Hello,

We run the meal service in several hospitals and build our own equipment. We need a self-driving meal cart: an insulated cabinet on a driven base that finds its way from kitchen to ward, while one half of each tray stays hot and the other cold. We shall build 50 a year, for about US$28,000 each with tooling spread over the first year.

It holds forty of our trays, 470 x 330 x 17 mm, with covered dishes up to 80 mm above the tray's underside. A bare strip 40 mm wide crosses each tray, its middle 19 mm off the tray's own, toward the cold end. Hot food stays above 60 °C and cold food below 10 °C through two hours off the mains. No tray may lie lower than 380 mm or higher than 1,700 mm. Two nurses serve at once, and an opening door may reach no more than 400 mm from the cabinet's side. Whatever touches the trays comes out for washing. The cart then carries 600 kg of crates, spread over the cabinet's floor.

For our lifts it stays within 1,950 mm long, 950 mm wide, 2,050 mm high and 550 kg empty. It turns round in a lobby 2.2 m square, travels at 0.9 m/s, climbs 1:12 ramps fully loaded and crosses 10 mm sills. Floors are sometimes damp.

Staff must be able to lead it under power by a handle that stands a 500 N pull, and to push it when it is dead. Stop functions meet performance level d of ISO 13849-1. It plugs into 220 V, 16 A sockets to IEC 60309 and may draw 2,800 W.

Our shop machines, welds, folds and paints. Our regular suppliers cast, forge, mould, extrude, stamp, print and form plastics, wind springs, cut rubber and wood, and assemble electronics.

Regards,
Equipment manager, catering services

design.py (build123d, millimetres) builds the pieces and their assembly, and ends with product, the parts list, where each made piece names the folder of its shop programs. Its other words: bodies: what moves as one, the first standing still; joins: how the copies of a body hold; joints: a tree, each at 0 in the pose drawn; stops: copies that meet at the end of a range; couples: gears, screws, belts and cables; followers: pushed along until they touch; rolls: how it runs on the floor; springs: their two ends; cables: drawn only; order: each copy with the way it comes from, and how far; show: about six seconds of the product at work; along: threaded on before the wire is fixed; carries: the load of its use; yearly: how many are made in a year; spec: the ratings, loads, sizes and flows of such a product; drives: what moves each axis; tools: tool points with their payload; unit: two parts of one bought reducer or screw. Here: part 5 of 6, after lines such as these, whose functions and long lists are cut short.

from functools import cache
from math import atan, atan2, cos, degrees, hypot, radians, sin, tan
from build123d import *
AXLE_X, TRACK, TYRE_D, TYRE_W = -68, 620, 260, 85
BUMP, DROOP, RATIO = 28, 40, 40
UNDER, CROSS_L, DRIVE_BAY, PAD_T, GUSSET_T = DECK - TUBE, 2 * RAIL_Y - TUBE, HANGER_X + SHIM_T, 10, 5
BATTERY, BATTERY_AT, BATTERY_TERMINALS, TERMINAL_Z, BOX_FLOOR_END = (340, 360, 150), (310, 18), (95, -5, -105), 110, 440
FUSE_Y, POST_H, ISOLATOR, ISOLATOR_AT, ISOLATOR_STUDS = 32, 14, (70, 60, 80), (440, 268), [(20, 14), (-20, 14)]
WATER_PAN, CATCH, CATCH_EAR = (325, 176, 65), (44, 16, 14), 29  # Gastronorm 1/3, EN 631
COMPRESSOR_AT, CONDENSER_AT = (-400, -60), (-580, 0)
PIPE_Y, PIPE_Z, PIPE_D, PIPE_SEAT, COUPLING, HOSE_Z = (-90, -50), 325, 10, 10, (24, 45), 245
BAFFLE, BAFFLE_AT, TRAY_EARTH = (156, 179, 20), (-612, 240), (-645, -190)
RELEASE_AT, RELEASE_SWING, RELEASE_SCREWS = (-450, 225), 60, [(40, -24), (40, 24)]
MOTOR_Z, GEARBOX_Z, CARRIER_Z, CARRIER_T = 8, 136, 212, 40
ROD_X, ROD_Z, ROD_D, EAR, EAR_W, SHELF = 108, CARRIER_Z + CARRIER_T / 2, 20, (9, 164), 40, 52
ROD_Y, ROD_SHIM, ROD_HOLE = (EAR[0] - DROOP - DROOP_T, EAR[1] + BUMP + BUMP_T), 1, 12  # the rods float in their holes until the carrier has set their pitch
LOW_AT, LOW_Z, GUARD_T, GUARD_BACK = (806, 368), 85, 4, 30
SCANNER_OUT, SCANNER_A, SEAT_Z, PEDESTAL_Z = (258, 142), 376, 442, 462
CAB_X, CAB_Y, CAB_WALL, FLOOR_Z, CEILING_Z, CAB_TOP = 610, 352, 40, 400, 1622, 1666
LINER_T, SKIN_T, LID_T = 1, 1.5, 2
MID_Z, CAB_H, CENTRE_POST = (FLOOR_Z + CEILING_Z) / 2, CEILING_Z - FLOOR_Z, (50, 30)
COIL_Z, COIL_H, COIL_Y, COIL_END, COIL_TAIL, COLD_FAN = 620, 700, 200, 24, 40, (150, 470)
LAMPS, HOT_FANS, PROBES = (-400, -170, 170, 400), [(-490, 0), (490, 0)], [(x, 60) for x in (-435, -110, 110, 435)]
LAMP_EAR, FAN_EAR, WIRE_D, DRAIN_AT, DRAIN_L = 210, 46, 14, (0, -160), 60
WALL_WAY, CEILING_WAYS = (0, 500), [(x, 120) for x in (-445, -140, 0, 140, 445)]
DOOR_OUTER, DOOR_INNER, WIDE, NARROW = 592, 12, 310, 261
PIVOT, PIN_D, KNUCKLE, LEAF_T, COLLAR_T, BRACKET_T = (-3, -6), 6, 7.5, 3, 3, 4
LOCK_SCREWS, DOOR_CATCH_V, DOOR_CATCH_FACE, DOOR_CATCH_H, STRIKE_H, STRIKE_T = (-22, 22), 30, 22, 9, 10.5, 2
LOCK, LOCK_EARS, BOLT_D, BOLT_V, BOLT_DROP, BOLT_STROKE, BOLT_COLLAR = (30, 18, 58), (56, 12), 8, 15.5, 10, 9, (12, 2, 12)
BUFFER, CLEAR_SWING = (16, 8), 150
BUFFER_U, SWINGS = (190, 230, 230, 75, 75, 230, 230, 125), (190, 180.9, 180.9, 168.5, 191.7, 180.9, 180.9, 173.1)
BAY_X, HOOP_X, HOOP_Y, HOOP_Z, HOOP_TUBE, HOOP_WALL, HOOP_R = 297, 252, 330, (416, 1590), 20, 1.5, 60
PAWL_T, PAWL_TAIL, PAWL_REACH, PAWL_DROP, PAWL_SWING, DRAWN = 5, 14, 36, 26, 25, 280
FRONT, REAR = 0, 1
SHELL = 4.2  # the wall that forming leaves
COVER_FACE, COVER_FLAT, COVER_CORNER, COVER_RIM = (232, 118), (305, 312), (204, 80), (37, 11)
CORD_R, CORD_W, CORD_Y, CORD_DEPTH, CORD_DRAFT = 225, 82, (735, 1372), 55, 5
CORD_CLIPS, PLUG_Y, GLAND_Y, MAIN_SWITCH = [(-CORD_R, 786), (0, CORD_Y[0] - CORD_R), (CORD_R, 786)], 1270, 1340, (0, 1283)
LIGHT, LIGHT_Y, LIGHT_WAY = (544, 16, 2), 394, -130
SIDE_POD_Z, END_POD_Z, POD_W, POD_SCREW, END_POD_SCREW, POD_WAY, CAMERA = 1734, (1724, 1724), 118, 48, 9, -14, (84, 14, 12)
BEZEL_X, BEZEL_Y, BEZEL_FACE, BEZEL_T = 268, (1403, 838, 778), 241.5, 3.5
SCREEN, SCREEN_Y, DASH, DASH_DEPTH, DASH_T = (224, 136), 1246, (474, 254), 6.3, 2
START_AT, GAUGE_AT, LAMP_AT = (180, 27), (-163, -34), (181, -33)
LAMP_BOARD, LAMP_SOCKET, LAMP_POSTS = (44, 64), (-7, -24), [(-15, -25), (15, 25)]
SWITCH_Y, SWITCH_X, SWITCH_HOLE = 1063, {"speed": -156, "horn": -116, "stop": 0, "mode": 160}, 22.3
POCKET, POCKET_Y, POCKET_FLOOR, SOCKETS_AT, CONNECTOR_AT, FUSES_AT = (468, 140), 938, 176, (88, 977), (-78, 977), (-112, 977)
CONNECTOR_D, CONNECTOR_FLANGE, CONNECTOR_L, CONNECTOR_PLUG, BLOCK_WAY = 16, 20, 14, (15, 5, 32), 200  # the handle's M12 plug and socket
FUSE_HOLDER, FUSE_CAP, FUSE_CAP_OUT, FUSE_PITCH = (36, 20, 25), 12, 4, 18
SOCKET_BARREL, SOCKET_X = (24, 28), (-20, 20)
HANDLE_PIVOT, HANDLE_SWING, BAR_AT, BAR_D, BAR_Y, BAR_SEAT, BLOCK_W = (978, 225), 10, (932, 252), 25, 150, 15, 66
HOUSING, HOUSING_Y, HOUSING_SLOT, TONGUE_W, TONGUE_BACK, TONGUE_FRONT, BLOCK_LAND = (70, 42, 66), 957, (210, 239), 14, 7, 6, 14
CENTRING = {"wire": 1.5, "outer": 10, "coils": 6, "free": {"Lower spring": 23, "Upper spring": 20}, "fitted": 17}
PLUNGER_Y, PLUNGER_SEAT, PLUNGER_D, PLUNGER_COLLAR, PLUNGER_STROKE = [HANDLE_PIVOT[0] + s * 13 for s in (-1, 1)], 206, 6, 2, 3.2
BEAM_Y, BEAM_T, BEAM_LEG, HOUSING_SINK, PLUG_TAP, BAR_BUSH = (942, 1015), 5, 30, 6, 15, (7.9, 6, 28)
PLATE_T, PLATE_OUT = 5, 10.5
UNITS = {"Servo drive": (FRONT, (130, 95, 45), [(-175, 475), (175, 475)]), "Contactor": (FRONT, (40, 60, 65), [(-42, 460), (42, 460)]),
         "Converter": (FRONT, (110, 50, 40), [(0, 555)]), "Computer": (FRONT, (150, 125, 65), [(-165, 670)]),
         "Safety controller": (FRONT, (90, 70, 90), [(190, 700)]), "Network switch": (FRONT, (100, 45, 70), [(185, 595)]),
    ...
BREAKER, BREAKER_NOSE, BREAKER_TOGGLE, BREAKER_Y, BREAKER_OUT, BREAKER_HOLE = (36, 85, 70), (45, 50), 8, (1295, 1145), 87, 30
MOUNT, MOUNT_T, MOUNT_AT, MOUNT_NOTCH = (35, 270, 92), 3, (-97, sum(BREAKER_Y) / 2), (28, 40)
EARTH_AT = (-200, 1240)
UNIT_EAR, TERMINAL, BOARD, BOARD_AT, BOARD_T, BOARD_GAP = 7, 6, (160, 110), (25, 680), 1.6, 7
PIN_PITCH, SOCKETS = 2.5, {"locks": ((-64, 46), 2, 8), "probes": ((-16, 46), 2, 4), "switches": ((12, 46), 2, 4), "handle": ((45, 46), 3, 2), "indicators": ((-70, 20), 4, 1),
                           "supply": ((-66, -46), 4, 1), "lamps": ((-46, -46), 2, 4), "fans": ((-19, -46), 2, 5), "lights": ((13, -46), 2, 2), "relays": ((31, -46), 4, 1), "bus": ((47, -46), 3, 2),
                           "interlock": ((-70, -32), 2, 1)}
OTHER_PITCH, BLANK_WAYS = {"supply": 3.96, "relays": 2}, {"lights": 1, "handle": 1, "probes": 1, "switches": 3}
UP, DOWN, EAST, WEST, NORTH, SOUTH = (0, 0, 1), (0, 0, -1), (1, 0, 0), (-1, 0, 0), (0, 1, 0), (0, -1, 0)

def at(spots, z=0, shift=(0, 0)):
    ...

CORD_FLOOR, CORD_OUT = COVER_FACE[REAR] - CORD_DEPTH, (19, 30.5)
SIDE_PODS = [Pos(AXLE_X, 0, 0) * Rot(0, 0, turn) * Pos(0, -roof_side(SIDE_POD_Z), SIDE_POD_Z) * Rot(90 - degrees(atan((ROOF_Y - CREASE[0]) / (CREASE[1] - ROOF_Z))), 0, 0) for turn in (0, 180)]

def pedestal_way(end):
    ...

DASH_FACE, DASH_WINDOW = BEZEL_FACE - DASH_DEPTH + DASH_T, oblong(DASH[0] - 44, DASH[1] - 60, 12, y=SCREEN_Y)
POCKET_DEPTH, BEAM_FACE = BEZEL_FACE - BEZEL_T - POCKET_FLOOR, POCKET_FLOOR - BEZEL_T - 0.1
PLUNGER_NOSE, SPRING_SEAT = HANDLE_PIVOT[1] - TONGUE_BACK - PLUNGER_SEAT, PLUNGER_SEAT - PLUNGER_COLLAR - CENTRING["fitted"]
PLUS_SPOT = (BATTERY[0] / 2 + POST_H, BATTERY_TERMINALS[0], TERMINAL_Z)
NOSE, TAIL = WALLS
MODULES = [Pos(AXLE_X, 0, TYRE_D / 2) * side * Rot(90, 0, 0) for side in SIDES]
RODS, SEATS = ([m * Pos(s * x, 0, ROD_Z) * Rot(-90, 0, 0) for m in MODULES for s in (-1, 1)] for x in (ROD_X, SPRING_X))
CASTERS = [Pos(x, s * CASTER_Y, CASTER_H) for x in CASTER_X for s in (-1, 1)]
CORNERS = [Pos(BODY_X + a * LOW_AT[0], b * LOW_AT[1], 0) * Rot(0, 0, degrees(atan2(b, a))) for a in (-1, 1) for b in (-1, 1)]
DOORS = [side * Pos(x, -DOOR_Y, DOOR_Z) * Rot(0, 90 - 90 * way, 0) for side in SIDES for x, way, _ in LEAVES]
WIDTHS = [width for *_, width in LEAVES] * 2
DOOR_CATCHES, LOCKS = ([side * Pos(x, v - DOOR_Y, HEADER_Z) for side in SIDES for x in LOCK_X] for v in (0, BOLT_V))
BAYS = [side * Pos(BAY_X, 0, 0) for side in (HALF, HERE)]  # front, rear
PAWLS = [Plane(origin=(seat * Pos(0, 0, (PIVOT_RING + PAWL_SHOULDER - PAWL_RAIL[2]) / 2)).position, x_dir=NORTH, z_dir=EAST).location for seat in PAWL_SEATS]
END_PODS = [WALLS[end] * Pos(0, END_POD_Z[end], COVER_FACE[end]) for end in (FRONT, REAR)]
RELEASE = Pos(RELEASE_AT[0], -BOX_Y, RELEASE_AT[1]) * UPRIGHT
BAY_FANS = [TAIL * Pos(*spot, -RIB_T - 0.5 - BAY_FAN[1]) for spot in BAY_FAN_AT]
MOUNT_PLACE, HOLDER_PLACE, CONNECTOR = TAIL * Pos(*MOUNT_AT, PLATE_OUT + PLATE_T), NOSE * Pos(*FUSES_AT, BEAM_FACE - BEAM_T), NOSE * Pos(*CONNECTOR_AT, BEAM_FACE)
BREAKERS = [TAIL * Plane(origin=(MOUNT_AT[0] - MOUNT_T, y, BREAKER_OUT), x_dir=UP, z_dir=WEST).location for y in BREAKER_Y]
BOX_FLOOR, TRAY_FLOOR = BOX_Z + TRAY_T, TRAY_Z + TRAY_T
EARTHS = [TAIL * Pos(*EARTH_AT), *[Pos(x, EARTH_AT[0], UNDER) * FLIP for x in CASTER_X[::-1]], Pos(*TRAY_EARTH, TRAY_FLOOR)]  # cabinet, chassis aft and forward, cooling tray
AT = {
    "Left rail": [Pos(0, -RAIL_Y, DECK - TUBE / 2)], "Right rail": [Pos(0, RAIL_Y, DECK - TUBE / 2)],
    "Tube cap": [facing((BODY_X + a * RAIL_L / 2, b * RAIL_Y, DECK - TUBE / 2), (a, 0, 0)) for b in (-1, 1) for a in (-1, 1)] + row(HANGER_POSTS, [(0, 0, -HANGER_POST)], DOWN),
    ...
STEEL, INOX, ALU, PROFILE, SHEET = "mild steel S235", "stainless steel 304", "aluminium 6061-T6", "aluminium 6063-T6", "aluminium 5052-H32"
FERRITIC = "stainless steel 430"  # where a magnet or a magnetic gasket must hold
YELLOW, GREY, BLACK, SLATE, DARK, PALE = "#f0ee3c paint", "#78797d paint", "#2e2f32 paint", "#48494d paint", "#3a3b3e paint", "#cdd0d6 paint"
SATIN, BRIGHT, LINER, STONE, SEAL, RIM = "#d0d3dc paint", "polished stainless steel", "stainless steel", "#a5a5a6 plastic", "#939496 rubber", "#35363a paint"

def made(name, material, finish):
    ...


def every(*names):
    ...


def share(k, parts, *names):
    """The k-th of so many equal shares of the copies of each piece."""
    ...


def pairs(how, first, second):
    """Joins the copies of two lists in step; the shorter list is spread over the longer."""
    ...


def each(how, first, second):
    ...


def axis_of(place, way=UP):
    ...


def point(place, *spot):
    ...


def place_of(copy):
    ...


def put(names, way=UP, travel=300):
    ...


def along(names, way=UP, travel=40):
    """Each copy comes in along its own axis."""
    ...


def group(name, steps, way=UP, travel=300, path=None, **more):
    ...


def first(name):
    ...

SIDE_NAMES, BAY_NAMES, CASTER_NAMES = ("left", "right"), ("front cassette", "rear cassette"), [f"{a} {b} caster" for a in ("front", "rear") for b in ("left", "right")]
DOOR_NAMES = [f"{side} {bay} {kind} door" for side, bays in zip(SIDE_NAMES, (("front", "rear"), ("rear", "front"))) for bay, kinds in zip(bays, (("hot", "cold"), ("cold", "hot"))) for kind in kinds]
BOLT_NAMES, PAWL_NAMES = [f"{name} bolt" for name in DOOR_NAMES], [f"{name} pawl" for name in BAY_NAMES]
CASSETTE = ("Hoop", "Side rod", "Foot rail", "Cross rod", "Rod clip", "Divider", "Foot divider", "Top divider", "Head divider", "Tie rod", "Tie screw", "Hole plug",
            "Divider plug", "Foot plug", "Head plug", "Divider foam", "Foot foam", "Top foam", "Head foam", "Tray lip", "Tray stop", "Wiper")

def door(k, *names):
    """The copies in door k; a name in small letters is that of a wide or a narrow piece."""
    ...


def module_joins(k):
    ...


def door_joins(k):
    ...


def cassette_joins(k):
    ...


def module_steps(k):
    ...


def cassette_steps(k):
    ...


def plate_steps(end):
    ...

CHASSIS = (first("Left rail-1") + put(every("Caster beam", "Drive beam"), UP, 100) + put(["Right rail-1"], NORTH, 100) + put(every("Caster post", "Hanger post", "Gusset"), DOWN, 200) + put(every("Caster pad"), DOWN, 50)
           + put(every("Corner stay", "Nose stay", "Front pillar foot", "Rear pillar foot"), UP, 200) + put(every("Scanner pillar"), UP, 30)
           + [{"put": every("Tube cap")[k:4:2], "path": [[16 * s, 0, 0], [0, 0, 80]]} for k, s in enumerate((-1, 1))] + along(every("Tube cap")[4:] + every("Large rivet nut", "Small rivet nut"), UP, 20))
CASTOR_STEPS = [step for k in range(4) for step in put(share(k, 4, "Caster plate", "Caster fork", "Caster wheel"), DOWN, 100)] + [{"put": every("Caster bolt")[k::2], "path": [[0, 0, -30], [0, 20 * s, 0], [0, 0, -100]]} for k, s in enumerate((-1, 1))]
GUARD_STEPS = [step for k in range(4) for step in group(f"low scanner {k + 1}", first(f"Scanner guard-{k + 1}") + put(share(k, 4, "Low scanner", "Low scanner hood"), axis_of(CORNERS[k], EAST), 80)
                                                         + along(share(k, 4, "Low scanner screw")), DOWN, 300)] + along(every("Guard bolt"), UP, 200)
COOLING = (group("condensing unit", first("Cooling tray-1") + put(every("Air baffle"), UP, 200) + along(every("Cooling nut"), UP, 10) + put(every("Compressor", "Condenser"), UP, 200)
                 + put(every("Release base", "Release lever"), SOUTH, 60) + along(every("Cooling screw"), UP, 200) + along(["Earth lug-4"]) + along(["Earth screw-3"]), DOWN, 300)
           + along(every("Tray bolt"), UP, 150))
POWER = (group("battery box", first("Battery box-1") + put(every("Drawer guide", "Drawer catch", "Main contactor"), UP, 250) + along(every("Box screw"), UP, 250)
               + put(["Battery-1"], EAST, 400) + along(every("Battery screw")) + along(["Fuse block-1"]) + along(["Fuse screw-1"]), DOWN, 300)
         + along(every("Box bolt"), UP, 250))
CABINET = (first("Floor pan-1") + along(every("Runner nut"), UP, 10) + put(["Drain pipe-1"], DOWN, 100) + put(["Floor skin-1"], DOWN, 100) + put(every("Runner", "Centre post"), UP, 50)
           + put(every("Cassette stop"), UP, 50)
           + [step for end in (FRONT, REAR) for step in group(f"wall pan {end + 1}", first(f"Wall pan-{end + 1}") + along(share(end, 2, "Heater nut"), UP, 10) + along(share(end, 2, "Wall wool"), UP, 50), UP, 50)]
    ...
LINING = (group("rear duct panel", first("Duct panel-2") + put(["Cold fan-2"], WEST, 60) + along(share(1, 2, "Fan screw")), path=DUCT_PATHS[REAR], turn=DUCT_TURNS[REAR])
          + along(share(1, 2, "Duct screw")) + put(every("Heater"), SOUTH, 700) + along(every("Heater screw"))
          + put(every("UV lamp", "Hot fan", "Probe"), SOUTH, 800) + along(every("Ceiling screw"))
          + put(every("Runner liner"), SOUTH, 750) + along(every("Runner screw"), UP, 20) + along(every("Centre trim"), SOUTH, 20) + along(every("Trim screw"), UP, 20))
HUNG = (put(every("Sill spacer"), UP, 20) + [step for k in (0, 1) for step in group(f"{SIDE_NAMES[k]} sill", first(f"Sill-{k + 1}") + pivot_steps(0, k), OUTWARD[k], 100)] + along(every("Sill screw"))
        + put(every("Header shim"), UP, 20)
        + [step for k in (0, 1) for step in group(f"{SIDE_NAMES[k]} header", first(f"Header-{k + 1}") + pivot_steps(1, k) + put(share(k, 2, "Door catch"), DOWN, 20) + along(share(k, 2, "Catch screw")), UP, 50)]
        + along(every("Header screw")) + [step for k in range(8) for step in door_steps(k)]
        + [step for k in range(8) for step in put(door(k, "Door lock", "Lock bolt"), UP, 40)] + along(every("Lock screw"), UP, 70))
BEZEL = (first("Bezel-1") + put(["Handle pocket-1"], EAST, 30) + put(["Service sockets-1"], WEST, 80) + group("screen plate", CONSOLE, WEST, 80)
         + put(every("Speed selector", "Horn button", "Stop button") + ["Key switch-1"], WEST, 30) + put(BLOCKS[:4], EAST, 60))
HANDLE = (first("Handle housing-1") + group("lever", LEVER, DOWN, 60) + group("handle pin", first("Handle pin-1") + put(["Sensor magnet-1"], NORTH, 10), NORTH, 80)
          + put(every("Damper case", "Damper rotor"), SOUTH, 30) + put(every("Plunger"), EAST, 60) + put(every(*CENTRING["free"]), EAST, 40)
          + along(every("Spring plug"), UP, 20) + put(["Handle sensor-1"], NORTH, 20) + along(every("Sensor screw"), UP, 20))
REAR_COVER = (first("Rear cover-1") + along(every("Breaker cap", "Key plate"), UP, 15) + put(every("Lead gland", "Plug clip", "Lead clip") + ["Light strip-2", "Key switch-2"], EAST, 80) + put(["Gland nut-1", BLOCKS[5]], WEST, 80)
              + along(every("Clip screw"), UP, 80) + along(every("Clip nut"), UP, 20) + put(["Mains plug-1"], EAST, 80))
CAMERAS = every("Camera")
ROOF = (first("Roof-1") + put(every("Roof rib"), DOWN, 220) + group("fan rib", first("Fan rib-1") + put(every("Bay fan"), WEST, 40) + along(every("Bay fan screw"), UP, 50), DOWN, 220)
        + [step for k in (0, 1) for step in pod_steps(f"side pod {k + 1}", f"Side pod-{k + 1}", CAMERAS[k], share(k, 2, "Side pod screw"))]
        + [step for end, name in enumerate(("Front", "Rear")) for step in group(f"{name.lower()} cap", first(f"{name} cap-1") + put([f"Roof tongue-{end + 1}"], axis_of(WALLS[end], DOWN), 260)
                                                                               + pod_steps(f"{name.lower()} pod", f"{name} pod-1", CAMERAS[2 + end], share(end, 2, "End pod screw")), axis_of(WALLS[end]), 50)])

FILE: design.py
PEDESTALS = [step for end, name in enumerate(("Front", "Rear")) for step in group(f"{name.lower()} pedestal", first(f"{name} pedestal-1") + put([f"Safety scanner-{end + 1}"], UP, 50)
                                                                                 + along(share(end, 2, "Scanner screw"), UP, 160), UP, 200)]
ORDER = (CHASSIS + COOLING + CASTOR_STEPS + module_steps(0) + module_steps(1) + POWER + GUARD_STEPS + put(["Skirt-1"], UP, 600) + along(every("Skirt screw"))
         + group("cabinet", CABINET, UP, 400) + along(every("Cabinet bolt")) + LINING + cassette_steps(0) + cassette_steps(1) + HUNG
         + along(every("Earth lug")[:3], UP, 20) + along(every("Earth nut", "Earth screw")[:3], UP, 20) + plate_steps(FRONT) + plate_steps(REAR)
         + group("console frame", first("Console frame-1") + put(["Handle beam-1"], EAST, 200) + along(every("Handle socket"), UP, 30) + put(every("Socket nut", "Control fuses"), EAST, 40)
                 + along(every("Holder screw")) + along(every("Bezel standoff"), DOWN, 30), WEST, 100) + along(every("Frame bolt"), UP, 250)
         + group("front cover", first("Front cover-1") + put(["Light strip-1"], WEST, 20), WEST, 300) + group("rear cover", REAR_COVER, EAST, 200)
         + put(["Front post-1", "Rear post-2"], NORTH, 60) + put(["Front post-2", "Rear post-1"], SOUTH, 60) + along(every("Post screw"))
         + group("console", BEZEL, WEST, 120) + along(every("Bezel screw")) + group("handle", HANDLE, WEST, 120) + along(every("Housing screw"), UP, 80) + along(every("Handle plug"), UP, 80)
         + group("roof", ROOF, UP, 100) + along(every("Roof screw")) + PEDESTALS + along(every("Pedestal screw"), UP, 30)
         + group("drawer", first("Drain drawer-1") + put(["Drawer pull-1"], SOUTH, 20) + put(["Water pan-1"], UP, 60), SOUTH, 350))

BODIES = {"frame": ["Left rail-1"], "handle": every("Handle block", "Handle pin", "Sensor magnet", "Damper rotor", "Handle bar", "Bar bush", "End block", "Handle grip", "Steering button"),
          "drawer": every("Drain drawer", "Drawer pull", "Water pan"), "brake release": every("Release lever")}
JOINTS, STOPS, SPRINGS = [], [], []
# The wheels use their droop travel only where the floor falls away, as at the foot of a ramp.
for k, side in enumerate(SIDE_NAMES):
    hub = point(MODULES[k], 0, 0, TRACK / 2)
    BODIES |= {f"{side} carrier": share(k, 2, "Wheel carrier", "Guide bush", "Bearing cartridge", "Bearing outer ring", "Axle seal", "Gearbox", "Gearbox screw", "Motor", "Motor screw"),
               f"{side} wheel": share(k, 2, "Axle", "Bearing inner ring", "Bearing spacer", "Axle nut", "Gearbox output", "Drive key", "Inner rim", "Outer rim", "Tyre", "Wheel bolt"),
               f"{side} rotor": share(k, 2, "Motor rotor", "Gearbox input", "Collar screw")}
    JOINTS += [{"name": f"{side} suspension", "type": "slide", "on": "frame", "moves": f"{side} carrier", "at": point(MODULES[k], 0, 36, ROD_Z), "axis": UP, "range": [-DROOP, BUMP]},
               {"name": f"{side} wheel", "type": "hinge", "on": f"{side} carrier", "moves": f"{side} wheel", "at": hub, "axis": SOUTH},
               {"name": f"{side} rotor", "type": "hinge", "on": f"{side} carrier", "moves": f"{side} rotor", "at": point(MODULES[k], 0, 0, GEARBOX_Z), "axis": SOUTH}]
    STOPS += [{"joint": f"{side} suspension", "at": end, "between": [f"Wheel carrier-{k + 1}", f"{name}-{2 * k + 1}"]} for end, name in ((-DROOP, "Droop stop"), (BUMP, "Bump stop"))]
    SPRINGS += [{"copy": f"Drive spring-{n + 1}", "from": [f"{side} carrier", point(SEATS[n], 0, 0, SHELF)], "to": ["frame", point(SEATS[n], 0, 0, ROD_Y[1])]} for n in (2 * k, 2 * k + 1)]
for k, name in enumerate(CASTER_NAMES):
    BODIES |= {f"{name} fork": [f"Caster fork-{k + 1}"], f"{name} wheel": [f"Caster wheel-{k + 1}"]}
    JOINTS += [{"name": f"{name} swivel", "type": "hinge", "on": "frame", "moves": f"{name} fork", "at": point(CASTERS[k], 0, 0, -18), "axis": UP},
               {"name": f"{name} wheel", "type": "hinge", "on": f"{name} fork", "moves": f"{name} wheel", "at": point(AT["Caster wheel"][k], 0, 0, 0), "axis": SOUTH}]
for k, (name, bolt, swing) in enumerate(zip(DOOR_NAMES, BOLT_NAMES, SWINGS)):
    if WIDTHS[k] == WIDE:
        meeting = [*door(k, "Door buffer"), {0: "Front cover-1", 3: "Rear pedestal-1", 4: "Rear cover-1", 7: "Front pedestal-1"}[k]]
    else:
        meeting = [door(k, "Door stile")[1], *door(k + (1 if k % 4 == 1 else -1), "Door buffer")]
    BODIES[name] = door(k, "Door stile", "door rail", "Corner key", "Door grip", "pane", "glazing", "gasket", "Hinge leaf", "Leaf screw", "Strike", "Strike screw", "Door buffer")
    BODIES[bolt] = door(k, "Lock bolt")
    JOINTS += [{"name": bolt, "type": "slide", "on": "frame", "moves": bolt, "at": point(LOCKS[k], 0, 0, BOLT_COLLAR[2]), "axis": UP, "range": [0, BOLT_STROKE]},
               {"name": name, "type": "hinge", "on": "frame", "moves": name, "at": point(DOORS[k], *PIVOT, 0), "axis": axis_of(DOORS[k], DOWN), "range": [0, swing], "after": {bolt: BOLT_STROKE}}]
    STOPS += [{"joint": name, "at": 0, "between": door(k, "Strike", "Door catch")}, {"joint": name, "at": swing, "between": meeting},
              *[{"joint": bolt, "at": end, "between": door(k, "Lock bolt", "Door lock")} for end in (0, BOLT_STROKE)]]
# With its pawl down a cassette comes out as far as DRAWN; the rest of its range needs the pawl lifted.
for k, (name, pawl) in enumerate(zip(BAY_NAMES, PAWL_NAMES)):
    BODIES |= {name: share(k, 2, *CASSETTE), pawl: share(k, 2, "Cassette pawl")}
    freed = dict.fromkeys(BOLT_NAMES[2 * k:2 * k + 2], BOLT_STROKE) | dict.fromkeys(DOOR_NAMES[2 * k:2 * k + 2], CLEAR_SWING) | {pawl: PAWL_SWING}
    JOINTS += [{"name": pawl, "type": "hinge", "on": "frame", "moves": pawl, "at": point(PAWLS[k], 0, 0, 0), "axis": EAST, "range": [0, PAWL_SWING]},
               {"name": name, "type": "slide", "on": "frame", "moves": name, "at": point(BAYS[k], 0, 0, HOOP_Z[0]), "axis": SOUTH, "range": [0, 720], "comes_out": True, "after": freed}]
    STOPS += [{"joint": name, "at": 0, "between": [share(k, 2, "Tie rod")[k], f"Cassette stop-{2 * k + 1}"]},
              *[{"joint": pawl, "at": end, "between": share(k, 2, "Cassette pawl", "Pawl rail")} for end in (0, PAWL_SWING)]]
JOINTS += [{"name": "handle", "type": "hinge", "on": "frame", "moves": "handle", "at": point(NOSE, 0, *HANDLE_PIVOT), "axis": NORTH, "range": [-HANDLE_SWING, HANDLE_SWING]},
           {"name": "drawer", "type": "slide", "on": "frame", "moves": "drawer", "at": point(AT["Drain drawer"][0], 0, 0, 0), "axis": SOUTH, "range": [0, 260], "comes_out": True,
            "holds_by": every("Drawer catch", "Drain drawer")},
           {"name": "brake release", "type": "hinge", "on": "frame", "moves": "brake release", "at": point(RELEASE, 0, 0, 10), "axis": SOUTH, "range": [0, RELEASE_SWING],
            "holds_by": every("Release base", "Release lever")}]
STOPS += [*[{"joint": "handle", "at": s * HANDLE_SWING, "between": ["Handle block-1", "Handle housing-1"]} for s in (-1, 1)], {"joint": "drawer", "at": 0, "between": ["Drain drawer-1", "Drawer catch-1"]},
          *[{"joint": "brake release", "at": end, "between": every("Release lever", "Release base")} for end in (0, RELEASE_SWING)]]
FOLLOWERS = []
for k, (name, y, spring) in enumerate(zip(("lower plunger", "upper plunger"), PLUNGER_Y, every(*CENTRING["free"]))):
    BODIES[name] = [f"Plunger-{k + 1}"]
    JOINTS.append({"name": name, "type": "slide", "on": "frame", "moves": name, "at": point(NOSE, 0, y, PLUNGER_SEAT), "axis": EAST, "range": [0, PLUNGER_STROKE]})
    STOPS += [{"joint": name, "at": end, "between": [f"Plunger-{k + 1}", stop]} for end, stop in ((0, "Handle housing-1"), (PLUNGER_STROKE, f"Spring plug-{k + 1}"))]
    SPRINGS.append({"copy": spring, "from": [name, point(NOSE, 0, y, PLUNGER_SEAT - PLUNGER_COLLAR)], "to": ["frame", point(NOSE, 0, y, SPRING_SEAT)]})
    FOLLOWERS.append({"joint": name, "between": [f"Plunger-{k + 1}", "Handle block-1"], "toward": -1})

RAILS, SKINS = every("Left rail", "Right rail"), every("Front wall skin", "Rear wall skin")
# The side rods are resistance welded to their hoops and dressed flush, and the dividers' plugs and stops are welded with hot air.
JOINS = [
    # MIG fillets on the chassis, spot welds on the sheet brackets
    *each("weld", every("Caster beam", "Drive beam"), RAILS), *pairs("weld", every("Caster post"), every("Caster beam")), *pairs("weld", every("Caster pad"), every("Caster post")),
    *pairs("weld", every("Hanger post"), every("Drive beam")), *[[nut, RAILS[place_of(nut).position.Y > 0], "crimp"] for nut in every("Large rivet nut", "Small rivet nut")],
    *pairs("weld", every("Gusset"), RAILS * 2), *each("weld", every("Drawer guide"), ["Battery box-1"]), ["Handle beam-1", "Console frame-1", "weld"],
    *pairs("weld", every("Corner stay"), every("Gusset")), *each("weld", every("Nose stay"), ["Caster beam-1"]), *pairs("weld", every("Rear pillar foot", "Front pillar foot"), RAILS),
    *pairs("weld", every("Scanner pillar"), every("Front pillar foot", "Rear pillar foot")), *each("weld", every("Air baffle"), ["Cooling tray-1"]), *each("weld", every("Drawer pull", "Water pan"), ["Drain drawer-1"]),
    # TIG seams on the cabinet; its foam bonds to the pans
    ["Floor skin-1", "Floor pan-1", "weld"], ["Ceiling skin-1", "Ceiling pan-1", "weld"], *each("weld", every("Wall pan", "Centre post"), every("Floor pan", "Ceiling pan")),
    *pairs("weld", SKINS, every("Wall pan")), *each("weld", every("Drain pipe", "Runner", "Cassette stop"), ["Floor pan-1"]), *pairs("weld", every("Cassette stop"), every("Runner")),
    *each("weld", every("Top guide", "Cassette key", "Pawl rail"), ["Ceiling pan-1"]), ["Drip tray-1", "Floor pan-1", "glue"], *pairs("press", every("Heater nut"), every("Wall pan")),
    *each("weld", every("Duct baffle"), ["Duct panel-1"]), *each("press", every("Runner nut"), ["Floor pan-1"]), *pairs("glue", every("Wall wool"), every("Wall pan")),
    *pairs("glue", every("Floor foam", "Ceiling foam", "Wall foam"), every("Floor pan", "Ceiling pan", "Wall pan")),
    *pairs("press", every("Tube cap"), [rail for rail in RAILS for _ in range(2)] + every("Hanger post")), *pairs("press", every("Wall bush"), SKINS), *each("press", every("Ceiling bush"), ["Ceiling skin-1"]),
    *each("press", every("Pipe bush"), ["Drip tray-1"]), *each("press", every("Breaker cap"), ["Rear cover-1"]),
    *each("crimp", share(1, 2, "Pipe coupling"), every("Evaporator")), *pairs("crimp", every("Pipe coupling"), every("Refrigerant pipe") * 2),
    *each("press", every("Cooling nut"), ["Cooling tray-1"]), *each("press", every("Header nut"), ["Ceiling skin-1"]), *each("press", every("Frame nut"), SKINS[:1]), ["Earth stud-1", SKINS[1], "press"], *pairs("press", every("Wing nut insert"), SKINS), *pairs("press", every("Plate standoff"), SKINS),
    *[join for k in (0, 1) for join in module_joins(k) + cassette_joins(k)], *[join for k in range(8) for join in door_joins(k)],
    *[[pin, bracket, "press"] for k in (0, 1) for outer, centre in [(share(k, 2, "Outer bracket"), share(k, 2, "Centre bracket"))] for pin, bracket in zip(share(k, 2, "Pivot pin"), [outer[0], *centre * 2, outer[1]])],
    *each("glue", every("Roof rib", "Fan rib", "Front cap", "Rear cap"), ["Roof-1"]), *pairs("glue", every("Roof tongue"), every("Front cap", "Rear cap")),
    *pairs("glue", CAMERAS, every("Side pod", "Front pod", "Rear pod")), *pairs("glue", every("Light strip"), every("Front cover", "Rear cover")), ["Mains plug-1", "Plug clip-1", "clamp"],
    *each("press", every("Bezel standoff"), ["Console frame-1"]), *each("press", every("Board standoff")[:-2], ["Front plate-1"]),
    *each("glue", every("Green light pipe", "Red light pipe"), ["Screen plate-1"]), *each("press", every("Screen stud") + every("Board standoff")[-2:], ["Screen plate-1"]),
    *each("glue", every("Screen plate", "Handle pocket"), ["Bezel-1"]), ["Battery gauge-1", "Screen plate-1", "glue"], ["Service sockets-1", "Handle pocket-1", "glue"],
    ["Handle pin-1", "Handle block-1", "press"], *each("glue", every("Handle block", "End block", "Handle grip"), ["Handle bar-1"]), *pairs("glue", every("Steering button"), every("End block")),
    ["Bar bush-1", "Handle block-1", "glue"], ["Sensor magnet-1", "Handle pin-1", "glue"], ["Damper case-1", "Handle housing-1", "glue"],
]

RED, EARTH, POWER_LEAD, MOTOR_LEAD, DATA, SIGNAL = "red rubber", "#7fb030 rubber", "black rubber", "orange rubber", "#7050b0 rubber", "grey rubber"
DECK_RUN, ROOF_RUN, DROP_OUT, REAR_OUT = UNDER - 11, 1705, 185, 47


def cable(d, finish, *spots):
    """Straight runs through the spots, joined by bends of 3.3 diameters' radius."""
    spots = [Vector(spot) for spot in spots]
    ways = [(b - a).normalized() for a, b in zip(spots, spots[1:])]
    through = [(spots[0], ways[0])]
    for spot, before, after in zip(spots[1:], ways, ways[1:]):
        back = 3.3 * d * tan(radians(before.get_angle(after)) / 2)
        through += [(spot - before * back, before), (spot + after * back, after)] if back > 0.5 else []
    return {"d": d, "finish": finish, "through": [["frame", [round(v, 2) for v in spot], [round(v, 4) for v in way]] for spot, way in [*through, (spots[-1], ways[-1])]]}


def twin(d, *spots):
    """A red and a black wire, side by side."""
    return [cable(d, finish, *[Vector(spot) + Vector(1, 1, 1) * (s * 0.35 * d) for spot in spots]) for s, finish in ((1, RED), (-1, POWER_LEAD))]


def on(place, *spots):
    return [(place * Pos(*spot)).position for spot in spots]


def terminal(name, u=0, v=0, k=0):
    """A place on a unit's terminals, from its wall; u and v run from -1 to 1."""
    end, (w, h, depth), spots = UNITS[name]
    (x, y), base = spots[k], PLATE_OUT + PLATE_T
    return (x + 0.38 * w * u, y + h * v / 6, base + depth + TERMINAL) if end == FRONT else (x + 0.38 * w * u, y + v * (h / 2 + TERMINAL), base + depth / 2)


def socket(name, k=0):
    (x, y), ways, _ = SOCKETS[name]
    return BOARD_AT[0] + x + OTHER_PITCH.get(name, PIN_PITCH) * (ways * k + (ways - 1) / 2), BOARD_AT[1] + y, PLATE_OUT + PLATE_T + BOARD_GAP + BOARD_T


def patch(start, end, out):
    """From a terminal behind the front cover to another, by a run that stands so far off the wall."""
    return on(NOSE, start, (*start[:2], out), (*end[:2], out), end)


def drop(start, across=None):
    """From such a terminal down through the skirt."""
    return on(NOSE, start, (*start[:2], DROP_OUT), *([(across, 400, DROP_OUT)] if across else []), (across or start[0], DECK_RUN, DROP_OUT))


def trunk(side, lane):
    """Aft under the deck, outside the condensing unit and inside the wheel hangers."""
    return [(x, side * (y + 11 * lane), DECK_RUN) for x, y in ((-700, 165), (-640, 200), (-335, 200), (-285, 125))]


def riser(start, side, lane):
    """From such a terminal up the front wall, and under an arch of the roof's rib."""
    across, out, z = -side * (50 + 12 * lane), 130 - 14 * (lane % 3), ROOF_RUN + 12 * (lane % 3)
    return on(NOSE, start, (*start[:2], out), (across, 900, out - 40), (across, z, out - 40), (across, z, -40))


def overhead(start, side, lane, *spots):
    """On over the ceiling, to above the first of the spots."""
    way, (x, y, _) = riser(start, side, lane), spots[0]
    return [*way, (x - 30, way[-1].Y, way[-1].Z), (x, y, way[-1].Z), *spots]

def rearward(start, lane, *spots, dip=0):
    """Over the whole ceiling, through the notch of the fan rib, and down the rear wall."""
    way = riser(start, -1, lane)
    way[-2:] = [spot - (0, 0, dip) for spot in way[-2:]]
    return [*way, *on(TAIL, (way[-1].Y, way[-1].Z, 30 + dip), (way[-1].Y, 1620, 30 + dip), *spots)]


def breaker_lead(k, v, u, rise):
    """A place on a breaker's upper or lower terminals, and one so far from it; u is across its poles."""
    return on(BREAKERS[k], (u, v * BREAKER[1] / 2, 26), (u, v * (BREAKER[1] / 2 + rise), 26))


def through_ceiling(k, n, spot):
    """Down one of the ceiling's holes, beside its other wires, to a lamp, fan or probe."""
    x, y = CEILING_WAYS[k][0] + 3 * cos(radians(120 * n)), CEILING_WAYS[k][1] + 3 * sin(radians(120 * n))
    return [(x, y, CAB_TOP), (x, y, spot[2]), spot]


def motor_lead(k, d, finish, u, z, lane):
    """It hangs in a loop between the drive beam and the sprung motor."""
    side, body, hub = 2 * k - 1, f"{SIDE_NAMES[k]} carrier", TYRE_D / 2
    lead = cable(d, finish, *drop(terminal("Servo drive", u, -1, 1 - k)), *trunk(side, lane)[:3], (-265, side * (150 + 11 * lane), DECK_RUN))
    lead["through"] += [["frame", [-235, side * (125 + 20 * lane), hub + 85], DOWN], [body, [AXLE_X - 40, side * z, hub + 48], EAST], [body, [AXLE_X - 10, side * z, hub + 48], EAST]]
    return lead


def button_lead(s, finish, side):
    """From the handle's plug, in a slack loop to the side of its block, and along its bar to one of a button's two tags."""
    (y, z), end, top = BAR_AT, s * (BAR_Y + 19), CONNECTOR_PLUG[2]
    lane, u, way = y + 0.8 * side, 2.4 * s + 1.2 * side, BLOCK_WAY + 0.8 * s
    lead = cable(1, finish, *on(CONNECTOR, (u, -4, top), (u, -4, top + 6), (u, -14, top + 6)))
    tail = cable(1, finish, *on(NOSE, (-BLOCK_W / 2 - 4, lane, way), (s * 1.2, lane, way), (s * 1.2, lane, z), (end, lane, z), (end, y + 2.5 * side, z - 18), (end, y + 2.5 * side, z - 30)))
    lead["through"] += [["handle", *rest] for _, *rest in tail["through"]]
    return lead


def low_lead(k, finish, port, lane):
    """One lead for a scanner's points, and one for its field outputs."""
    corner, side, shift = CORNERS[k], 2 * (k % 2) - 1, 12 * (lane - 3) - 6
    lateral = 50 * (1 if k in (1, 2) else -1)
    tail = on(corner, (shift, lateral, 215), (shift, 0, 215), (shift, 0, LOW_Z + 88))
    aft = [*trunk(side, 3), (690, side * 168, DECK_RUN)] if k > 1 else []
    return cable(5, finish, *drop(port, -side * (165 + 6 * lane + 12 * (k // 2))), *aft, *tail)


def scanner_lead(end):
    (x, y), port = pedestal_way(end), terminal("Safety controller", 2 * end - 1, -1)
    way = [*drop(port), *trunk(-1, 4), (x, -179, DECK_RUN), (x, -250, 325)] if end else [*drop(port)[:2], *on(NOSE, (-200, 400, DROP_OUT), (-200, 325, DROP_OUT))]
    return cable(5, DATA, *way, (x, y, 325), (x, y, SEAT_Z))


def release_cable(k):
    """A Bowden cable from the release lever, with slack for the wheel's travel, to the lever on a motor's brake."""
    side, body, hub = 2 * k - 1, f"{SIDE_NAMES[k]} carrier", TYRE_D / 2
    x, y, z = point(RELEASE, 55, 6 * side, 12)
    lever, lead = AXLE_X + side * 80, cable(5, POWER_LEAD, (x, y, z), (-298, y, z), (-298, -200 + 200 * k, z), (-270, -170 + 170 * k, z))
    way = [([AXLE_X + 50, 0, z], EAST), ([lever + 45, 70, hub + 50], NORTH)] if k else [([-215, -140, hub + 20], EAST)]
    lead["through"] += [["frame", *spot] for spot in way] + [[body, [lever, side * out, hub], [0, -side, 0]] for out in (95, 44)]
    return lead


def lock_lead(k):
    way, (x, y, _) = riser(socket("locks", k), 2 * (k // 4) - 1, 12 + k % 4), (LOCKS[k] * Pos(8, LOCK[1] / 2, 0)).position
    return cable(3, SIGNAL, *way, (x, way[-1].Y, way[-1].Z), (x, y, way[-1].Z))


def contact_leads(side):
    """The door contacts of one side lie in series, on an input of the safety controller."""
    spots = [(catch * Pos(0, DOOR_CATCH_V, 0)).position for catch in DOOR_CATCHES[4 * side:4 * side + 4]]
    into, out = ([spot + shift for spot in spots] for shift in (Vector(-2, 2, 0), Vector(2, -2, 0)))
    return [cable(2, "yellow rubber", *overhead(terminal("Safety controller", 0.6 * (1 - 2 * side), 1), 2 * side - 1, 18, tuple(into[0]))),
            *[cable(2, "yellow rubber", a, a + (0, 0, 22), b + (0, 0, 22), b) for a, b in zip(out, into[1:])]]


def camera_lead(k):
    port, pod = terminal("Computer", k / 1.5 - 1, 1), (SIDE_PODS + END_PODS)[k]
    tail = on(pod, (0, POD_WAY, -40), (0, POD_WAY, 9.6)) if k < 2 else on(pod, (0, 0, -70), (0, 0, 6.7))
    way = riser(port, 1 if k == 1 else -1, 9 + k % 3 if k < 3 else 0)
    if k == 2:
        return cable(4, POWER_LEAD, *way[:3], *tail)
    return cable(4, POWER_LEAD, *way, (AXLE_X - 60 if k < 2 else CAB_X + 15, way[-1].Y, way[-1].Z), *tail)


PLUS, MINUS, BUS_POST = ((BATTERY_AT[0] + PLUS_SPOT[0], BATTERY_AT[1] + y, BOX_FLOOR + TERMINAL_Z) for y in BATTERY_TERMINALS)
FUSES = [(PLUS[0] + 14, PLUS[1] + s * FUSE_Y, PLUS[2]) for s in (-1, 1)]  # inverter, drives
POLES = at(ISOLATOR_STUDS, BOX_FLOOR + ISOLATOR[2] + TERMINAL, ISOLATOR_AT)  # in, out
COIL, KEY_BACK, BOX_RUN = (ISOLATOR_AT[0] + ISOLATOR[0] / 2, ISOLATOR_AT[1], BOX_FLOOR + 65), COVER_FACE[REAR] - SHELL - 44, 262
HOSE_ENDS = [(0, y, PIPE_Z + PIPE_SEAT - COUPLING[1]) for y in PIPE_Y]
HOLDER_BACK, CONNECTOR_BACK = BEAM_FACE - BEAM_T - FUSE_HOLDER[2], BEAM_FACE - CONNECTOR_L
BLOCK_BACK, LAMP_Z, STUD = BEZEL_FACE - BEZEL_T - 44, CEILING_Z - 9, (*EARTH_AT, 12 - SKIN_T)
HEATER_BACK, START_BACK = (WALL_WAY[0], WALL_WAY[1] + MID_Z), (START_AT[0], SCREEN_Y + START_AT[1], DASH_FACE - DASH_T - 44)
CORD = CORD_FLOOR + CORD_OUT[0]

# Mains, 220 V 16 A: plug, lead and gland, first earth leakage breaker, inverter-charger. The plug switch bars driving unless the plug is in its clip,
# and so does the mains relay, ahead of the breaker, while the lead is live. The black mains leads carry live, neutral and earth.
# The earth goes from the breaker's terminal and from the inverter to a stud on the cabinet, and on to the chassis, the cooling tray and the compressor's shell.
# 220 V 12 A from the inverter, which earths its neutral on battery, or from its changeover relay: second earth leakage breaker, a 6 A fuse and a solid state relay
# for each of the two heaters (4.5 A) and the compressor (2.5 A).
# 48 V from the battery: the 80 A fuse goes straight to the inverter-charger (60 A), so the mains charge the battery with the key out, and wake one that has cut off.
# The rear key switches the main contactor's coil, behind the 2 A fuse, and the inverter's remote input, which leaves it only charging.
# By the 50 A fuse, the main contactor and both drive contactors in series the two servo drives (20 A each, 40 A for seconds);
# ahead of the drive contactors, by the fuses of 10 A and 1 A in the handle's pocket, the converter and the gauge, whose minus is on the converter's.
# 24 V 15 A from the converter, on red and black pairs: computer, network switch, safety controller, control board, and the two bay fans. They draw air up the rear bay, past the inverter,
# and send it over the ceiling and down the front bay: 45 l/s, which 350 W warm by 7 K.
# Grey, violet, yellow and orange leads are sheathed, and carry all the cores of what they feed.
# Each servo drive: its motor and brake on the orange lead, both encoders on the violet one; CAN from the computer by way of the control board.
# Safety controller, in: the stop button's two poles, the mode key's two poles, the start button as reset, the fields of all six scanners, the door contacts, the plug switch,
# the mains relay, the brake release's switch, each motor's second encoder, and the handle's second channel.
# Out: both drive contactors' coils, the drives' safe torque off, the lamp relay, and the mode for the control board.
# The lamp relay lies in the UV lamps' 24 V and in the inputs of both heaters' relays, so an open door or the stop button cuts them with no program between.
# The safety controller alone chooses the mode, from the key's two opposed poles; if they disagree it stops. In hand mode the handle is hold-to-run:
# the drives have torque only while its second channel is out of neutral, and a reading outside 0.5 to 4.5 V on either channel stops them.
# Network switch: four low scanners, which it also feeds, the safety controller and the computer. Computer: four cameras, touchscreen, inertial sensor, speaker and service sockets.
# Control board: door locks, probes, UV lamps, fans, light strips, relay inputs, console switches, indicators, the handle's first channel and steering buttons; CAN to the battery.
# Leads are tied to adhesive cleats every 200 mm, and the drain hose is pushed over its pipe and clipped; ties, cleats and the units' plugs are left out
CABLES = [
    {"d": 13, "finish": POWER_LEAD, "through": [["frame", point(TAIL, *spot), axis_of(TAIL, way)] for spot, way in (
        ((-CORD_R, GLAND_Y, CORD_FLOOR + 17), SOUTH), ((-CORD_R, GLAND_Y - 40, CORD_FLOOR + 17), SOUTH), ((-CORD_R, CORD_CLIPS[0][1], CORD), SOUTH),
        *[((-CORD_R * cos(radians(a)), CORD_Y[0] - CORD_R * sin(radians(a)), CORD), (sin(radians(a)), -cos(radians(a)), 0)) for a in range(0, 181, 45)],
        ((CORD_R, CORD_CLIPS[2][1] + 20, CORD), NORTH), ((CORD_R, PLUG_Y - 82, CORD_FLOOR + CORD_OUT[1]), NORTH))]},
    cable(8, POWER_LEAD, *on(TAIL, (-CORD_R, GLAND_Y, CORD_FLOOR + 17), (-CORD_R, GLAND_Y, 22), (-CORD_R, 1410, 22)), *breaker_lead(0, 1, 0, 72)[::-1]),
    cable(8, POWER_LEAD, *breaker_lead(0, -1, 7, 32.5), *on(TAIL, (98.8, MOUNT_AT[1], BREAKER_OUT + 7), (98.8, 1100, 60.5), terminal("Inverter", 1, 1))),
    cable(8, POWER_LEAD, *on(TAIL, terminal("Inverter", -1.12, 1), (-110.7, 1055, 60.5)), *breaker_lead(1, -1, -7, 14)[::-1]),
    cable(8, POWER_LEAD, *breaker_lead(1, 1, -7, 32.5), *on(TAIL, (100, MOUNT_AT[1], BREAKER_OUT - 7), (150, MOUNT_AT[1], 40), (203, MOUNT_AT[1], 36.5), terminal("Branch fuses", -1.07, -1))),
    cable(4, POWER_LEAD, *breaker_lead(0, 1, -10, 35), *on(TAIL, (83.2, 1372, 52), terminal("Mains relay", -0.5, 1))),
    cable(3, EARTH, *breaker_lead(0, 1, -15, 22), *on(TAIL, (-160, 1359.5, 35.5), (EARTH_AT[0], 1300, 35.5), (*EARTH_AT, 35.5), STUD)),
    cable(3, EARTH, *on(TAIL, terminal("Inverter", -0.85, 1), (-84, 1060, 60.5), (-84, 1060, 30), (-185, 1060, 30), (*EARTH_AT, 30), STUD)),
    cable(3, EARTH, *on(TAIL, STUD, (*EARTH_AT, 25), (EARTH_AT[0], 1100, REAR_OUT), (EARTH_AT[0], UNDER - 25, REAR_OUT)), *on(EARTHS[1], (0, 0, 25), (0, 0, 5))),
    cable(3, EARTH, *on(EARTHS[2], (0, 0, 5), (0, 0, 40)), *on(EARTHS[3], (0, 0, 40), (0, 0, 5))),
    cable(3, EARTH, *on(EARTHS[3], (0, 0, 5), (0, 0, 25)), (TRAY_EARTH[0], -205, 277), (-480, -205, 277), (-480, 115, 277), (COMPRESSOR_AT[0] - 14, 115, 240), (COMPRESSOR_AT[0] - 14, COMPRESSOR_AT[1] + 150, 240)),
    *[cable(5, POWER_LEAD, *on(TAIL, start, (start[0], 1398 - 8 * k, 40), (end[0], 1398 - 8 * k, 40), end))
      for k in range(3) for start, end in [(terminal("Branch fuses", 1 - k, 1), terminal("Relay", 0.25, 1, k))]],
    cable(6, POWER_LEAD, *on(TAIL, terminal("Relay", 0.8, 1, 0), (-21.3, 1330, 30.5), (*HEATER_BACK, 30.5), (*HEATER_BACK, -CAB_WALL))),
    cable(6, POWER_LEAD, *on(TAIL, terminal("Relay", 0.8, 1, 1), (58.7, 1540, 30.5), (-74, 1630, 30.5), (-74, 1690, 30.5)), *on(NOSE, (74, 1690, 40), (0, 1620, 40), (*HEATER_BACK, 40), (*HEATER_BACK, -CAB_WALL))),
    cable(6, POWER_LEAD, *on(TAIL, terminal("Relay", 0.7, 1, 2), (137, 1207, 30.5), (177, 1207, 30.5), (173, DECK_RUN, REAR_OUT)), *trunk(1, 4)[:1:-1], (COMPRESSOR_AT[0], 200, 250),
          (COMPRESSOR_AT[0], COMPRESSOR_AT[1] + 150, 250)),
    cable(10, RED, FUSES[1], (557, *FUSES[1][1:]), (557, POLES[0][1], 215), (*POLES[0][:2], 215), POLES[0]),
    cable(10, RED, *on(TAIL, terminal("Inverter", 1, -1), (98.8, 600, REAR_OUT), (*FUSES[0][1:], REAR_OUT)), FUSES[0]),
    cable(10, POWER_LEAD, *on(TAIL, terminal("Inverter", 0.2, -1), (19.8, 600, REAR_OUT), (19.8, MINUS[2], REAR_OUT)), MINUS),
    cable(10, RED, *drop(terminal("Contactor", -0.6, -1)), *trunk(1, 0), (160, 125, DECK_RUN), (330, POLES[1][1], BOX_RUN), (*POLES[1][:2], BOX_RUN), POLES[1]),
    cable(10, POWER_LEAD, *drop(terminal("Servo drive", 1, -1)), *trunk(1, 5), (160, 180, DECK_RUN), (400, MINUS[1], BOX_RUN), (MINUS[0] - 6, MINUS[1], BOX_RUN), (MINUS[0] - 6, MINUS[1], MINUS[2] + 12)),
    *[cable(3, RED, *on(TAIL, (x, MAIN_SWITCH[1], KEY_BACK), (x, MAIN_SWITCH[1], 50), (-78 + x, 1250, 50), (-78 + x, 1074 - x, 42), (-168 + x, 1074 - x, 42), (-168 + x, DECK_RUN - 10, REAR_OUT)), *tail)
      for x, tail in ((-6, [(570, PLUS[1], BOX_RUN), (PLUS[0] + 1.5, PLUS[1], BOX_RUN), (PLUS[0] + 1.5, PLUS[1], PLUS[2] + 12)]), (0, [(530, COIL[1], BOX_RUN), (530, *COIL[1:]), COIL]))],
    cable(3, POWER_LEAD, (COIL[0], COIL[1] - 10, COIL[2]), (520, COIL[1] - 10, COIL[2]), (520, 180, COIL[2]), (MINUS[0] - 6, MINUS[1], COIL[2]), (MINUS[0] - 6, MINUS[1], MINUS[2] - 12)),
    cable(3, SIGNAL, *on(TAIL, (8, MAIN_SWITCH[1], KEY_BACK), (8, MAIN_SWITCH[1], 55), (8, 1100, 60.5), terminal("Inverter", 0.08, 1))),
    cable(8, RED, *patch(terminal("Contactor", 0.6, 1), terminal("Contactor", 0.6, 1, 1), 125)),
    *[cable(6, RED, *patch(terminal("Contactor", 0.7 * s, -1, 1), terminal("Servo drive", -s, 1, k), 135 + 10 * k)) for k, s in enumerate((-1, 1))],
    cable(6, POWER_LEAD, *patch(terminal("Servo drive", 0.7, -1), terminal("Servo drive", -1, -1, 1), 160)),
    cable(8, RED, *patch(terminal("Contactor", -0.6, 1), (FUSES_AT[0], FUSES_AT[1] - 4, HOLDER_BACK), 114)),
    cable(5, RED, *patch((FUSES_AT[0] + 12, FUSES_AT[1], HOLDER_BACK), terminal("Converter", -1, -1), 104)), cable(5, POWER_LEAD, *patch(terminal("Servo drive", 0.7, 1), terminal("Converter", -1, 1), 115)),
    *[wire for k, end in enumerate((terminal("Computer", 1, -1), socket("supply"), terminal("Safety controller", -0.3, -1), terminal("Network switch", -1, 1)))
      for wire in twin(2.5, *patch(terminal("Converter", k / 3 - 0.3, 1), end, 140 + 8 * k))],
    *[motor_lead(k, *lead) for k in (0, 1) for lead in ((9, MOTOR_LEAD, -0.15, 100, 1), (6, DATA, 0.2, 50, 2))],
    cable(4, DATA, *patch(terminal("Computer", 0.6, -1), socket("bus"), 125)),
    cable(4, DATA, *patch(socket("bus", 1), terminal("Servo drive", 0, 1, 1), 170)), cable(4, DATA, *patch(terminal("Servo drive", 0.3, 1, 1), terminal("Servo drive", 0, 1), 172)),
    cable(4, DATA, *drop(terminal("Servo drive", -1, -1), -190), *trunk(1, 6), (150, 191, DECK_RUN), (530, BUS_POST[1], BOX_RUN), (530, *BUS_POST[1:]), BUS_POST),
    *[cable(3, "yellow rubber", *patch(terminal("Safety controller", 0.2 * k, 0), end, 150 + 6 * k))
      for k, end in enumerate((terminal("Contactor", 0, 0), terminal("Contactor", 0, 0, 1), terminal("Servo drive", -1, 1), terminal("Servo drive", 1, 1, 1)))],
    cable(5, "yellow rubber", *patch(terminal("Safety controller", 0, 1), (SWITCH_X["stop"], SWITCH_Y, BLOCK_BACK), 130)),
    cable(4, "yellow rubber", *patch(terminal("Safety controller", 0.85, 1), (SWITCH_X["mode"], SWITCH_Y, BLOCK_BACK), 126)),
    cable(3, "yellow rubber", *patch(terminal("Safety controller", 1, 0.5), (START_BACK[0] + 7, *START_BACK[1:]), 134)),
    *[scanner_lead(end) for end in (FRONT, REAR)], *[camera_lead(k) for k in range(4)],
    *[low_lead(k, DATA, terminal("Network switch", k / 1.5 - 1, -1), 3) for k in range(4)], *[low_lead(k, "yellow rubber", terminal("Safety controller", k / 3 - 0.5, -0.6), 4) for k in range(4)],
    *[cable(4, DATA, *patch(terminal("Servo drive", 0.5, 0, k), terminal("Safety controller", k - 0.5, 0.5), 176 + 5 * k)) for k in (0, 1)],
    cable(3, "yellow rubber", *patch(terminal("Safety controller", -1, 0), terminal("Lamp relay", 0.8, 0), 132)), *twin(1.5, *patch(socket("interlock"), terminal("Lamp relay", -0.6, 0), 96)),
    cable(3, "yellow rubber", *rearward(terminal("Safety controller", 0.3, 1), 3, (-86, 1440, 50), (96.8, 1420, 50), terminal("Mains relay", 0.5, 1))),
    cable(3, "yellow rubber", *rearward(terminal("Safety controller", 0.45, 1), 3, (-86, 1460, 50), (165, 1440, 50), (165, 1198, 50), (CORD_R, 1198, 35.5), terminal("Plug switch", 0, -1), dip=15)),
    cable(3, "yellow rubber", *drop(terminal("Safety controller", 0.9, 0), 215), (-690, -215, DECK_RUN), (-690, -347, 275), *on(RELEASE, (40, 50, 12), (40, 14, 12))), release_cable(0), release_cable(1),
    *twin(1.5, *riser(terminal("Converter", 1, 0), 1, 10), *on(BAY_FANS[1], (0, -50, -40), (0, -50, 0))),
    *twin(1.5, *on(BAY_FANS[1], (-52, -30, 0), (-52, -30, -20)), *on(BAY_FANS[0], (52, -30, -20), (52, -30, 0))),
    *[cable(4, DATA, *patch(terminal("Computer", -1 + 0.35 * k, -1), end, out)) for k, (end, out) in enumerate((
        (terminal("Inertial sensor"), 105), (terminal("Network switch", 1, 1), 178), ((-60, SCREEN_Y, DASH_FACE - 32), 120), ((SOCKETS_AT[0] + SOCKET_X[0], SOCKETS_AT[1], POCKET_FLOOR - SOCKET_BARREL[1]), 112)))],
    cable(4, DATA, *patch(terminal("Computer", 0.3, 0), (SOCKETS_AT[0] + SOCKET_X[1], SOCKETS_AT[1], POCKET_FLOOR - SOCKET_BARREL[1]), 118)),
    cable(4, DATA, *patch(terminal("Computer", -1, 0), terminal("Speaker"), 120)),
    *[cable(1.5, finish, *patch(start, (GAUGE_AT[0] + u, SCREEN_Y + GAUGE_AT[1], DASH_FACE - DASH_T - 12), out)) for finish, start, u, out in (
        (RED, (FUSES_AT[0] - 12, FUSES_AT[1], HOLDER_BACK), -4, 118), (POWER_LEAD, terminal("Converter", -1, 1), 4, 98))],
    *[lock_lead(k) for k in range(8)], *contact_leads(0), *contact_leads(1),
    cable(4, DATA, *patch(terminal("Safety controller", 0.6, -1), terminal("Network switch", 0.4, 1), 165)),
    *[cable(3, SIGNAL, *overhead(socket("probes", k), 1, k, *through_ceiling((0, 1, 3, 4)[k], 2, (x, y + 38, CEILING_Z - 5)))) for k, (x, y) in enumerate(PROBES)],
    *[wire for k, x in enumerate(LAMPS) for wire in twin(1.5, *overhead(socket("lamps", k), 1, 4 + k, *through_ceiling((0, 1, 3, 4)[k], 1, (x + (8 if k in (1, 3) else -8), CEILING_WAYS[0][1] + 12, LAMP_Z))))],
    *[cable(3, SIGNAL, *overhead(socket("fans", k), 1, 8 + 3 * k, *through_ceiling(4 * k, 0, (x * 0.95, 37.5, LAMP_Z)))) for k, (x, _) in enumerate(HOT_FANS)],
    *[cable(3, SIGNAL, *overhead(socket("fans", 2 + k), 1, 16 + k, (-3 * s, 120, CAB_TOP), (-3 * s, 120, 1590), (8 * s, s * 170, 1575), (8 * s, s * 170, MID_Z + COLD_FAN[1] + 60))) for k, s in enumerate((-1, 1))],
    cable(3, SIGNAL, *drop(socket("fans", 4)), (CONDENSER_AT[0] - 35, 0, DECK_RUN)),
    *twin(1.5, *patch(socket("lights"), (LIGHT_WAY, LIGHT_Y, COVER_FACE[FRONT]), 200)),
    *twin(1.5, *drop(socket("lights", 1)), *trunk(-1, 0), *on(TAIL, (-135, DECK_RUN, REAR_OUT), (LIGHT_WAY, LIGHT_Y, REAR_OUT), (LIGHT_WAY, LIGHT_Y, COVER_FACE[REAR]))),
    cable(4, SIGNAL, *patch(socket("relays"), terminal("Lamp relay", 0.1, -1), 104)), cable(4, SIGNAL, *rearward(terminal("Lamp relay", 0.1, 1), 1, (-50.4, 1260, 30.5), terminal("Relay", -0.9, 1, 0))),
    *[cable(3, SIGNAL, *on(TAIL, start, (start[0], 1202, 30.5), (end[0], 1202, 30.5), end)) for k in (0, 1) for start, end in [(terminal("Relay", -0.3, 1, k), terminal("Relay", -0.9, 1, k + 1))]],
    *[cable(3, SIGNAL, *patch(socket("switches", k), end, out)) for k, (end, out) in enumerate((
        ((SWITCH_X["speed"], SWITCH_Y, BLOCK_BACK), 90), ((SWITCH_X["horn"], SWITCH_Y, BLOCK_BACK), 96), (terminal("Safety controller", -1, 1), 124), (START_BACK, 108)))],
    cable(5, SIGNAL, *patch(socket("indicators"), (LAMP_AT[0] + LAMP_SOCKET[0], SCREEN_Y + LAMP_AT[1] + LAMP_SOCKET[1], DASH_FACE - 12 - BOARD_T), 80)),
    *[cable(3, finish, *patch(port, (CONNECTOR_AT[0] + u, CONNECTOR_AT[1] + v, CONNECTOR_BACK), out)) for finish, port, u, v, out in (
        (SIGNAL, socket("handle"), -3, 2, 70), (SIGNAL, socket("handle", 1), 0, -3, 62), ("yellow rubber", terminal("Safety controller", -0.3, 1), 3, 2, 136))],
    *[cable(3, finish, *on(NOSE, (x, y, BEAM_FACE + CONNECTOR_PLUG[2]), (x, y, HANDLE_PIVOT[1]), (-HOUSING[0] / 2 - 9, y, HANDLE_PIVOT[1])))
      for s, finish in ((-1, SIGNAL), (1, "yellow rubber")) for x, y in [(CONNECTOR_AT[0], HANDLE_PIVOT[0] + 0.5 + 1.6 * s)]],
    *[button_lead(s, *wire) for s in (-1, 1) for wire in ((RED, 1), (POWER_LEAD, -1))],
    cable(16, "clear", (*DRAIN_AT, FLOOR_Z - DRAIN_L), (*DRAIN_AT, 272), (70, -184, 266), (190, -184, 256), (260, -250, 240), (260, -250, BOX_FLOOR + WATER_PAN[2] + 6)),
    # Refrigerant hoses with slack, so that the compressor moves freely on its mounts: discharge, liquid and suction
    cable(8, POWER_LEAD, (COMPRESSOR_AT[0] - 57, -140, 255), (-500, -140, 255), (-500, -220, 255), (CONDENSER_AT[0], -220, 255), (CONDENSER_AT[0], -160, 255)),
    cable(8, POWER_LEAD, (CONDENSER_AT[0], -160, 205), (CONDENSER_AT[0], -215, 205), (-310, -215, 205), (-310, PIPE_Y[0], HOSE_Z), (*HOSE_ENDS[0][:2], HOSE_Z), HOSE_ENDS[0]),
    cable(12, POWER_LEAD, (COMPRESSOR_AT[0] + 58, 35, HOSE_Z), (-290, 35, HOSE_Z), (-290, PIPE_Y[1], HOSE_Z), (*HOSE_ENDS[1][:2], HOSE_Z), HOSE_ENDS[1]),
]

PIECES = {
    **made("Left rail", STEEL, DARK),
    **made("Right rail", STEEL, DARK),
    **made("Caster beam", STEEL, DARK),
    **made("Drive beam", STEEL, DARK),
    **made("Hanger post", STEEL, DARK),
    **made("Caster post", STEEL, DARK),
    **made("Caster pad", STEEL, DARK),
    **made("Gusset", STEEL, DARK),
    **made("Corner stay", STEEL, DARK),
    **made("Nose stay", STEEL, DARK),
    **made("Front pillar foot", STEEL, DARK),
    **made("Rear pillar foot", STEEL, DARK),
    **made("Scanner pillar", STEEL, DARK),
    **made("Scanner guard", INOX, BRIGHT),
    **made("Battery box", STEEL, PALE),
    **made("Drawer guide", STEEL, PALE),
    **made("Drain drawer", FERRITIC, BRIGHT),
    **made("Drawer pull", FERRITIC, BRIGHT),
    **made("Cooling tray", STEEL, DARK),
    **made("Air baffle", STEEL, DARK),
    **made("Refrigerant pipe", "copper", "copper"),
    **made("Hanger", STEEL, "zinc steel"),
    **made("Hanger shim", INOX, "stainless steel"),
    **made("Guide rod", "hardened shaft steel", "steel"),
    **made("Drive spring", "spring steel", "blackened steel"),
    **made("Spring guide", "acetal (POM)", "white plastic"),
    **made("Droop stop", "TPU", "#d08a20 plastic"),
    **made("Bump stop", "TPU", "#d08a20 plastic"),
    **made("Wheel carrier", ALU, "aluminium"),
    **made("Bearing cartridge", "steel C45", "blackened steel"),
    **made("Axle", "alloy steel 42CrMo4", "blackened steel"),
    **made("Bearing spacer", "steel C45", "steel"),
    **made("Inner rim", ALU, RIM),
    **made("Outer rim", ALU, RIM),
    **made("Floor pan", FERRITIC, LINER),
    **made("Floor skin", INOX, LINER),
    **made("Ceiling pan", FERRITIC, LINER),
    **made("Ceiling skin", INOX, LINER),
    **made("Wall pan", FERRITIC, LINER),
    **made("Front wall skin", INOX, LINER),
    **made("Rear wall skin", INOX, LINER),
    **made("Centre post", FERRITIC, LINER),
    **made("Centre trim", PROFILE, SATIN),
    **made("Duct panel", INOX, LINER),
    **made("Duct baffle", INOX, LINER),
    **made("Drain pipe", INOX, LINER),
    **made("Drip tray", "ABS", "white plastic"),
    **made("Runner", INOX, LINER),
    **made("Runner liner", "acetal (POM)", "white plastic"),
    **made("Top guide", INOX, LINER),
    **made("Cassette stop", INOX, LINER),
    **made("Cassette key", INOX, LINER),
    **made("Pawl rail", INOX, LINER),
    **made("Cassette pawl", INOX, LINER),
    **made("Hoop", INOX, BRIGHT),
    **made("Side rod", INOX, BRIGHT),
    **made("Foot rail", INOX, BRIGHT),
    **made("Cross rod", INOX, BRIGHT),
    **made("Tie rod", INOX, BRIGHT),
    **made("Rod clip", "PP", "#5f93d6 plastic"),
    **made("Divider", "PP", STONE),
    **made("Foot divider", "PP", STONE),
    **made("Top divider", "PP", STONE),
    **made("Head divider", "PP", STONE),
    **made("Divider plug", "PP", STONE),
    **made("Foot plug", "PP", STONE),
    **made("Head plug", "PP", STONE),
    **made("Tray stop", "PP", STONE),
    **made("Tray lip", "silicone", SEAL),
    **made("Wiper", "silicone", SEAL),
    **made("Door stile", PROFILE, SATIN),
    **made("Wide door rail", PROFILE, SATIN),
    **made("Narrow door rail", PROFILE, SATIN),
    **made("Door grip", PROFILE, SATIN),
    **made("Corner key", ALU, "aluminium"),
    **made("Wide pane", "PC", "clear"),
    **made("Narrow pane", "PC", "clear"),
    **made("Hinge leaf", INOX, BRIGHT),
    **made("Strike", FERRITIC, BRIGHT),
    **made("Sill", PROFILE, SATIN),
    **made("Header", PROFILE, SATIN),
    **made("Header shim", SHEET, "aluminium"),
    **made("Outer bracket", INOX, BRIGHT),
    **made("Centre bracket", INOX, BRIGHT),
    **made("Top outer bracket", INOX, BRIGHT),
    **made("Top centre bracket", INOX, BRIGHT),
    **made("Pivot pin", "brass C360", "nickel"),
    **made("Skirt", "ABS", GREY),
    **made("Front cover", "ABS", YELLOW),
    **made("Rear cover", "ABS", YELLOW),
    **made("Front cap", "ABS", YELLOW),
    **made("Rear cap", "ABS", YELLOW),
    **made("Roof", "ABS", YELLOW),
    **made("Roof rib", "ABS", "white plastic"),
    **made("Fan rib", "ABS", "white plastic"),
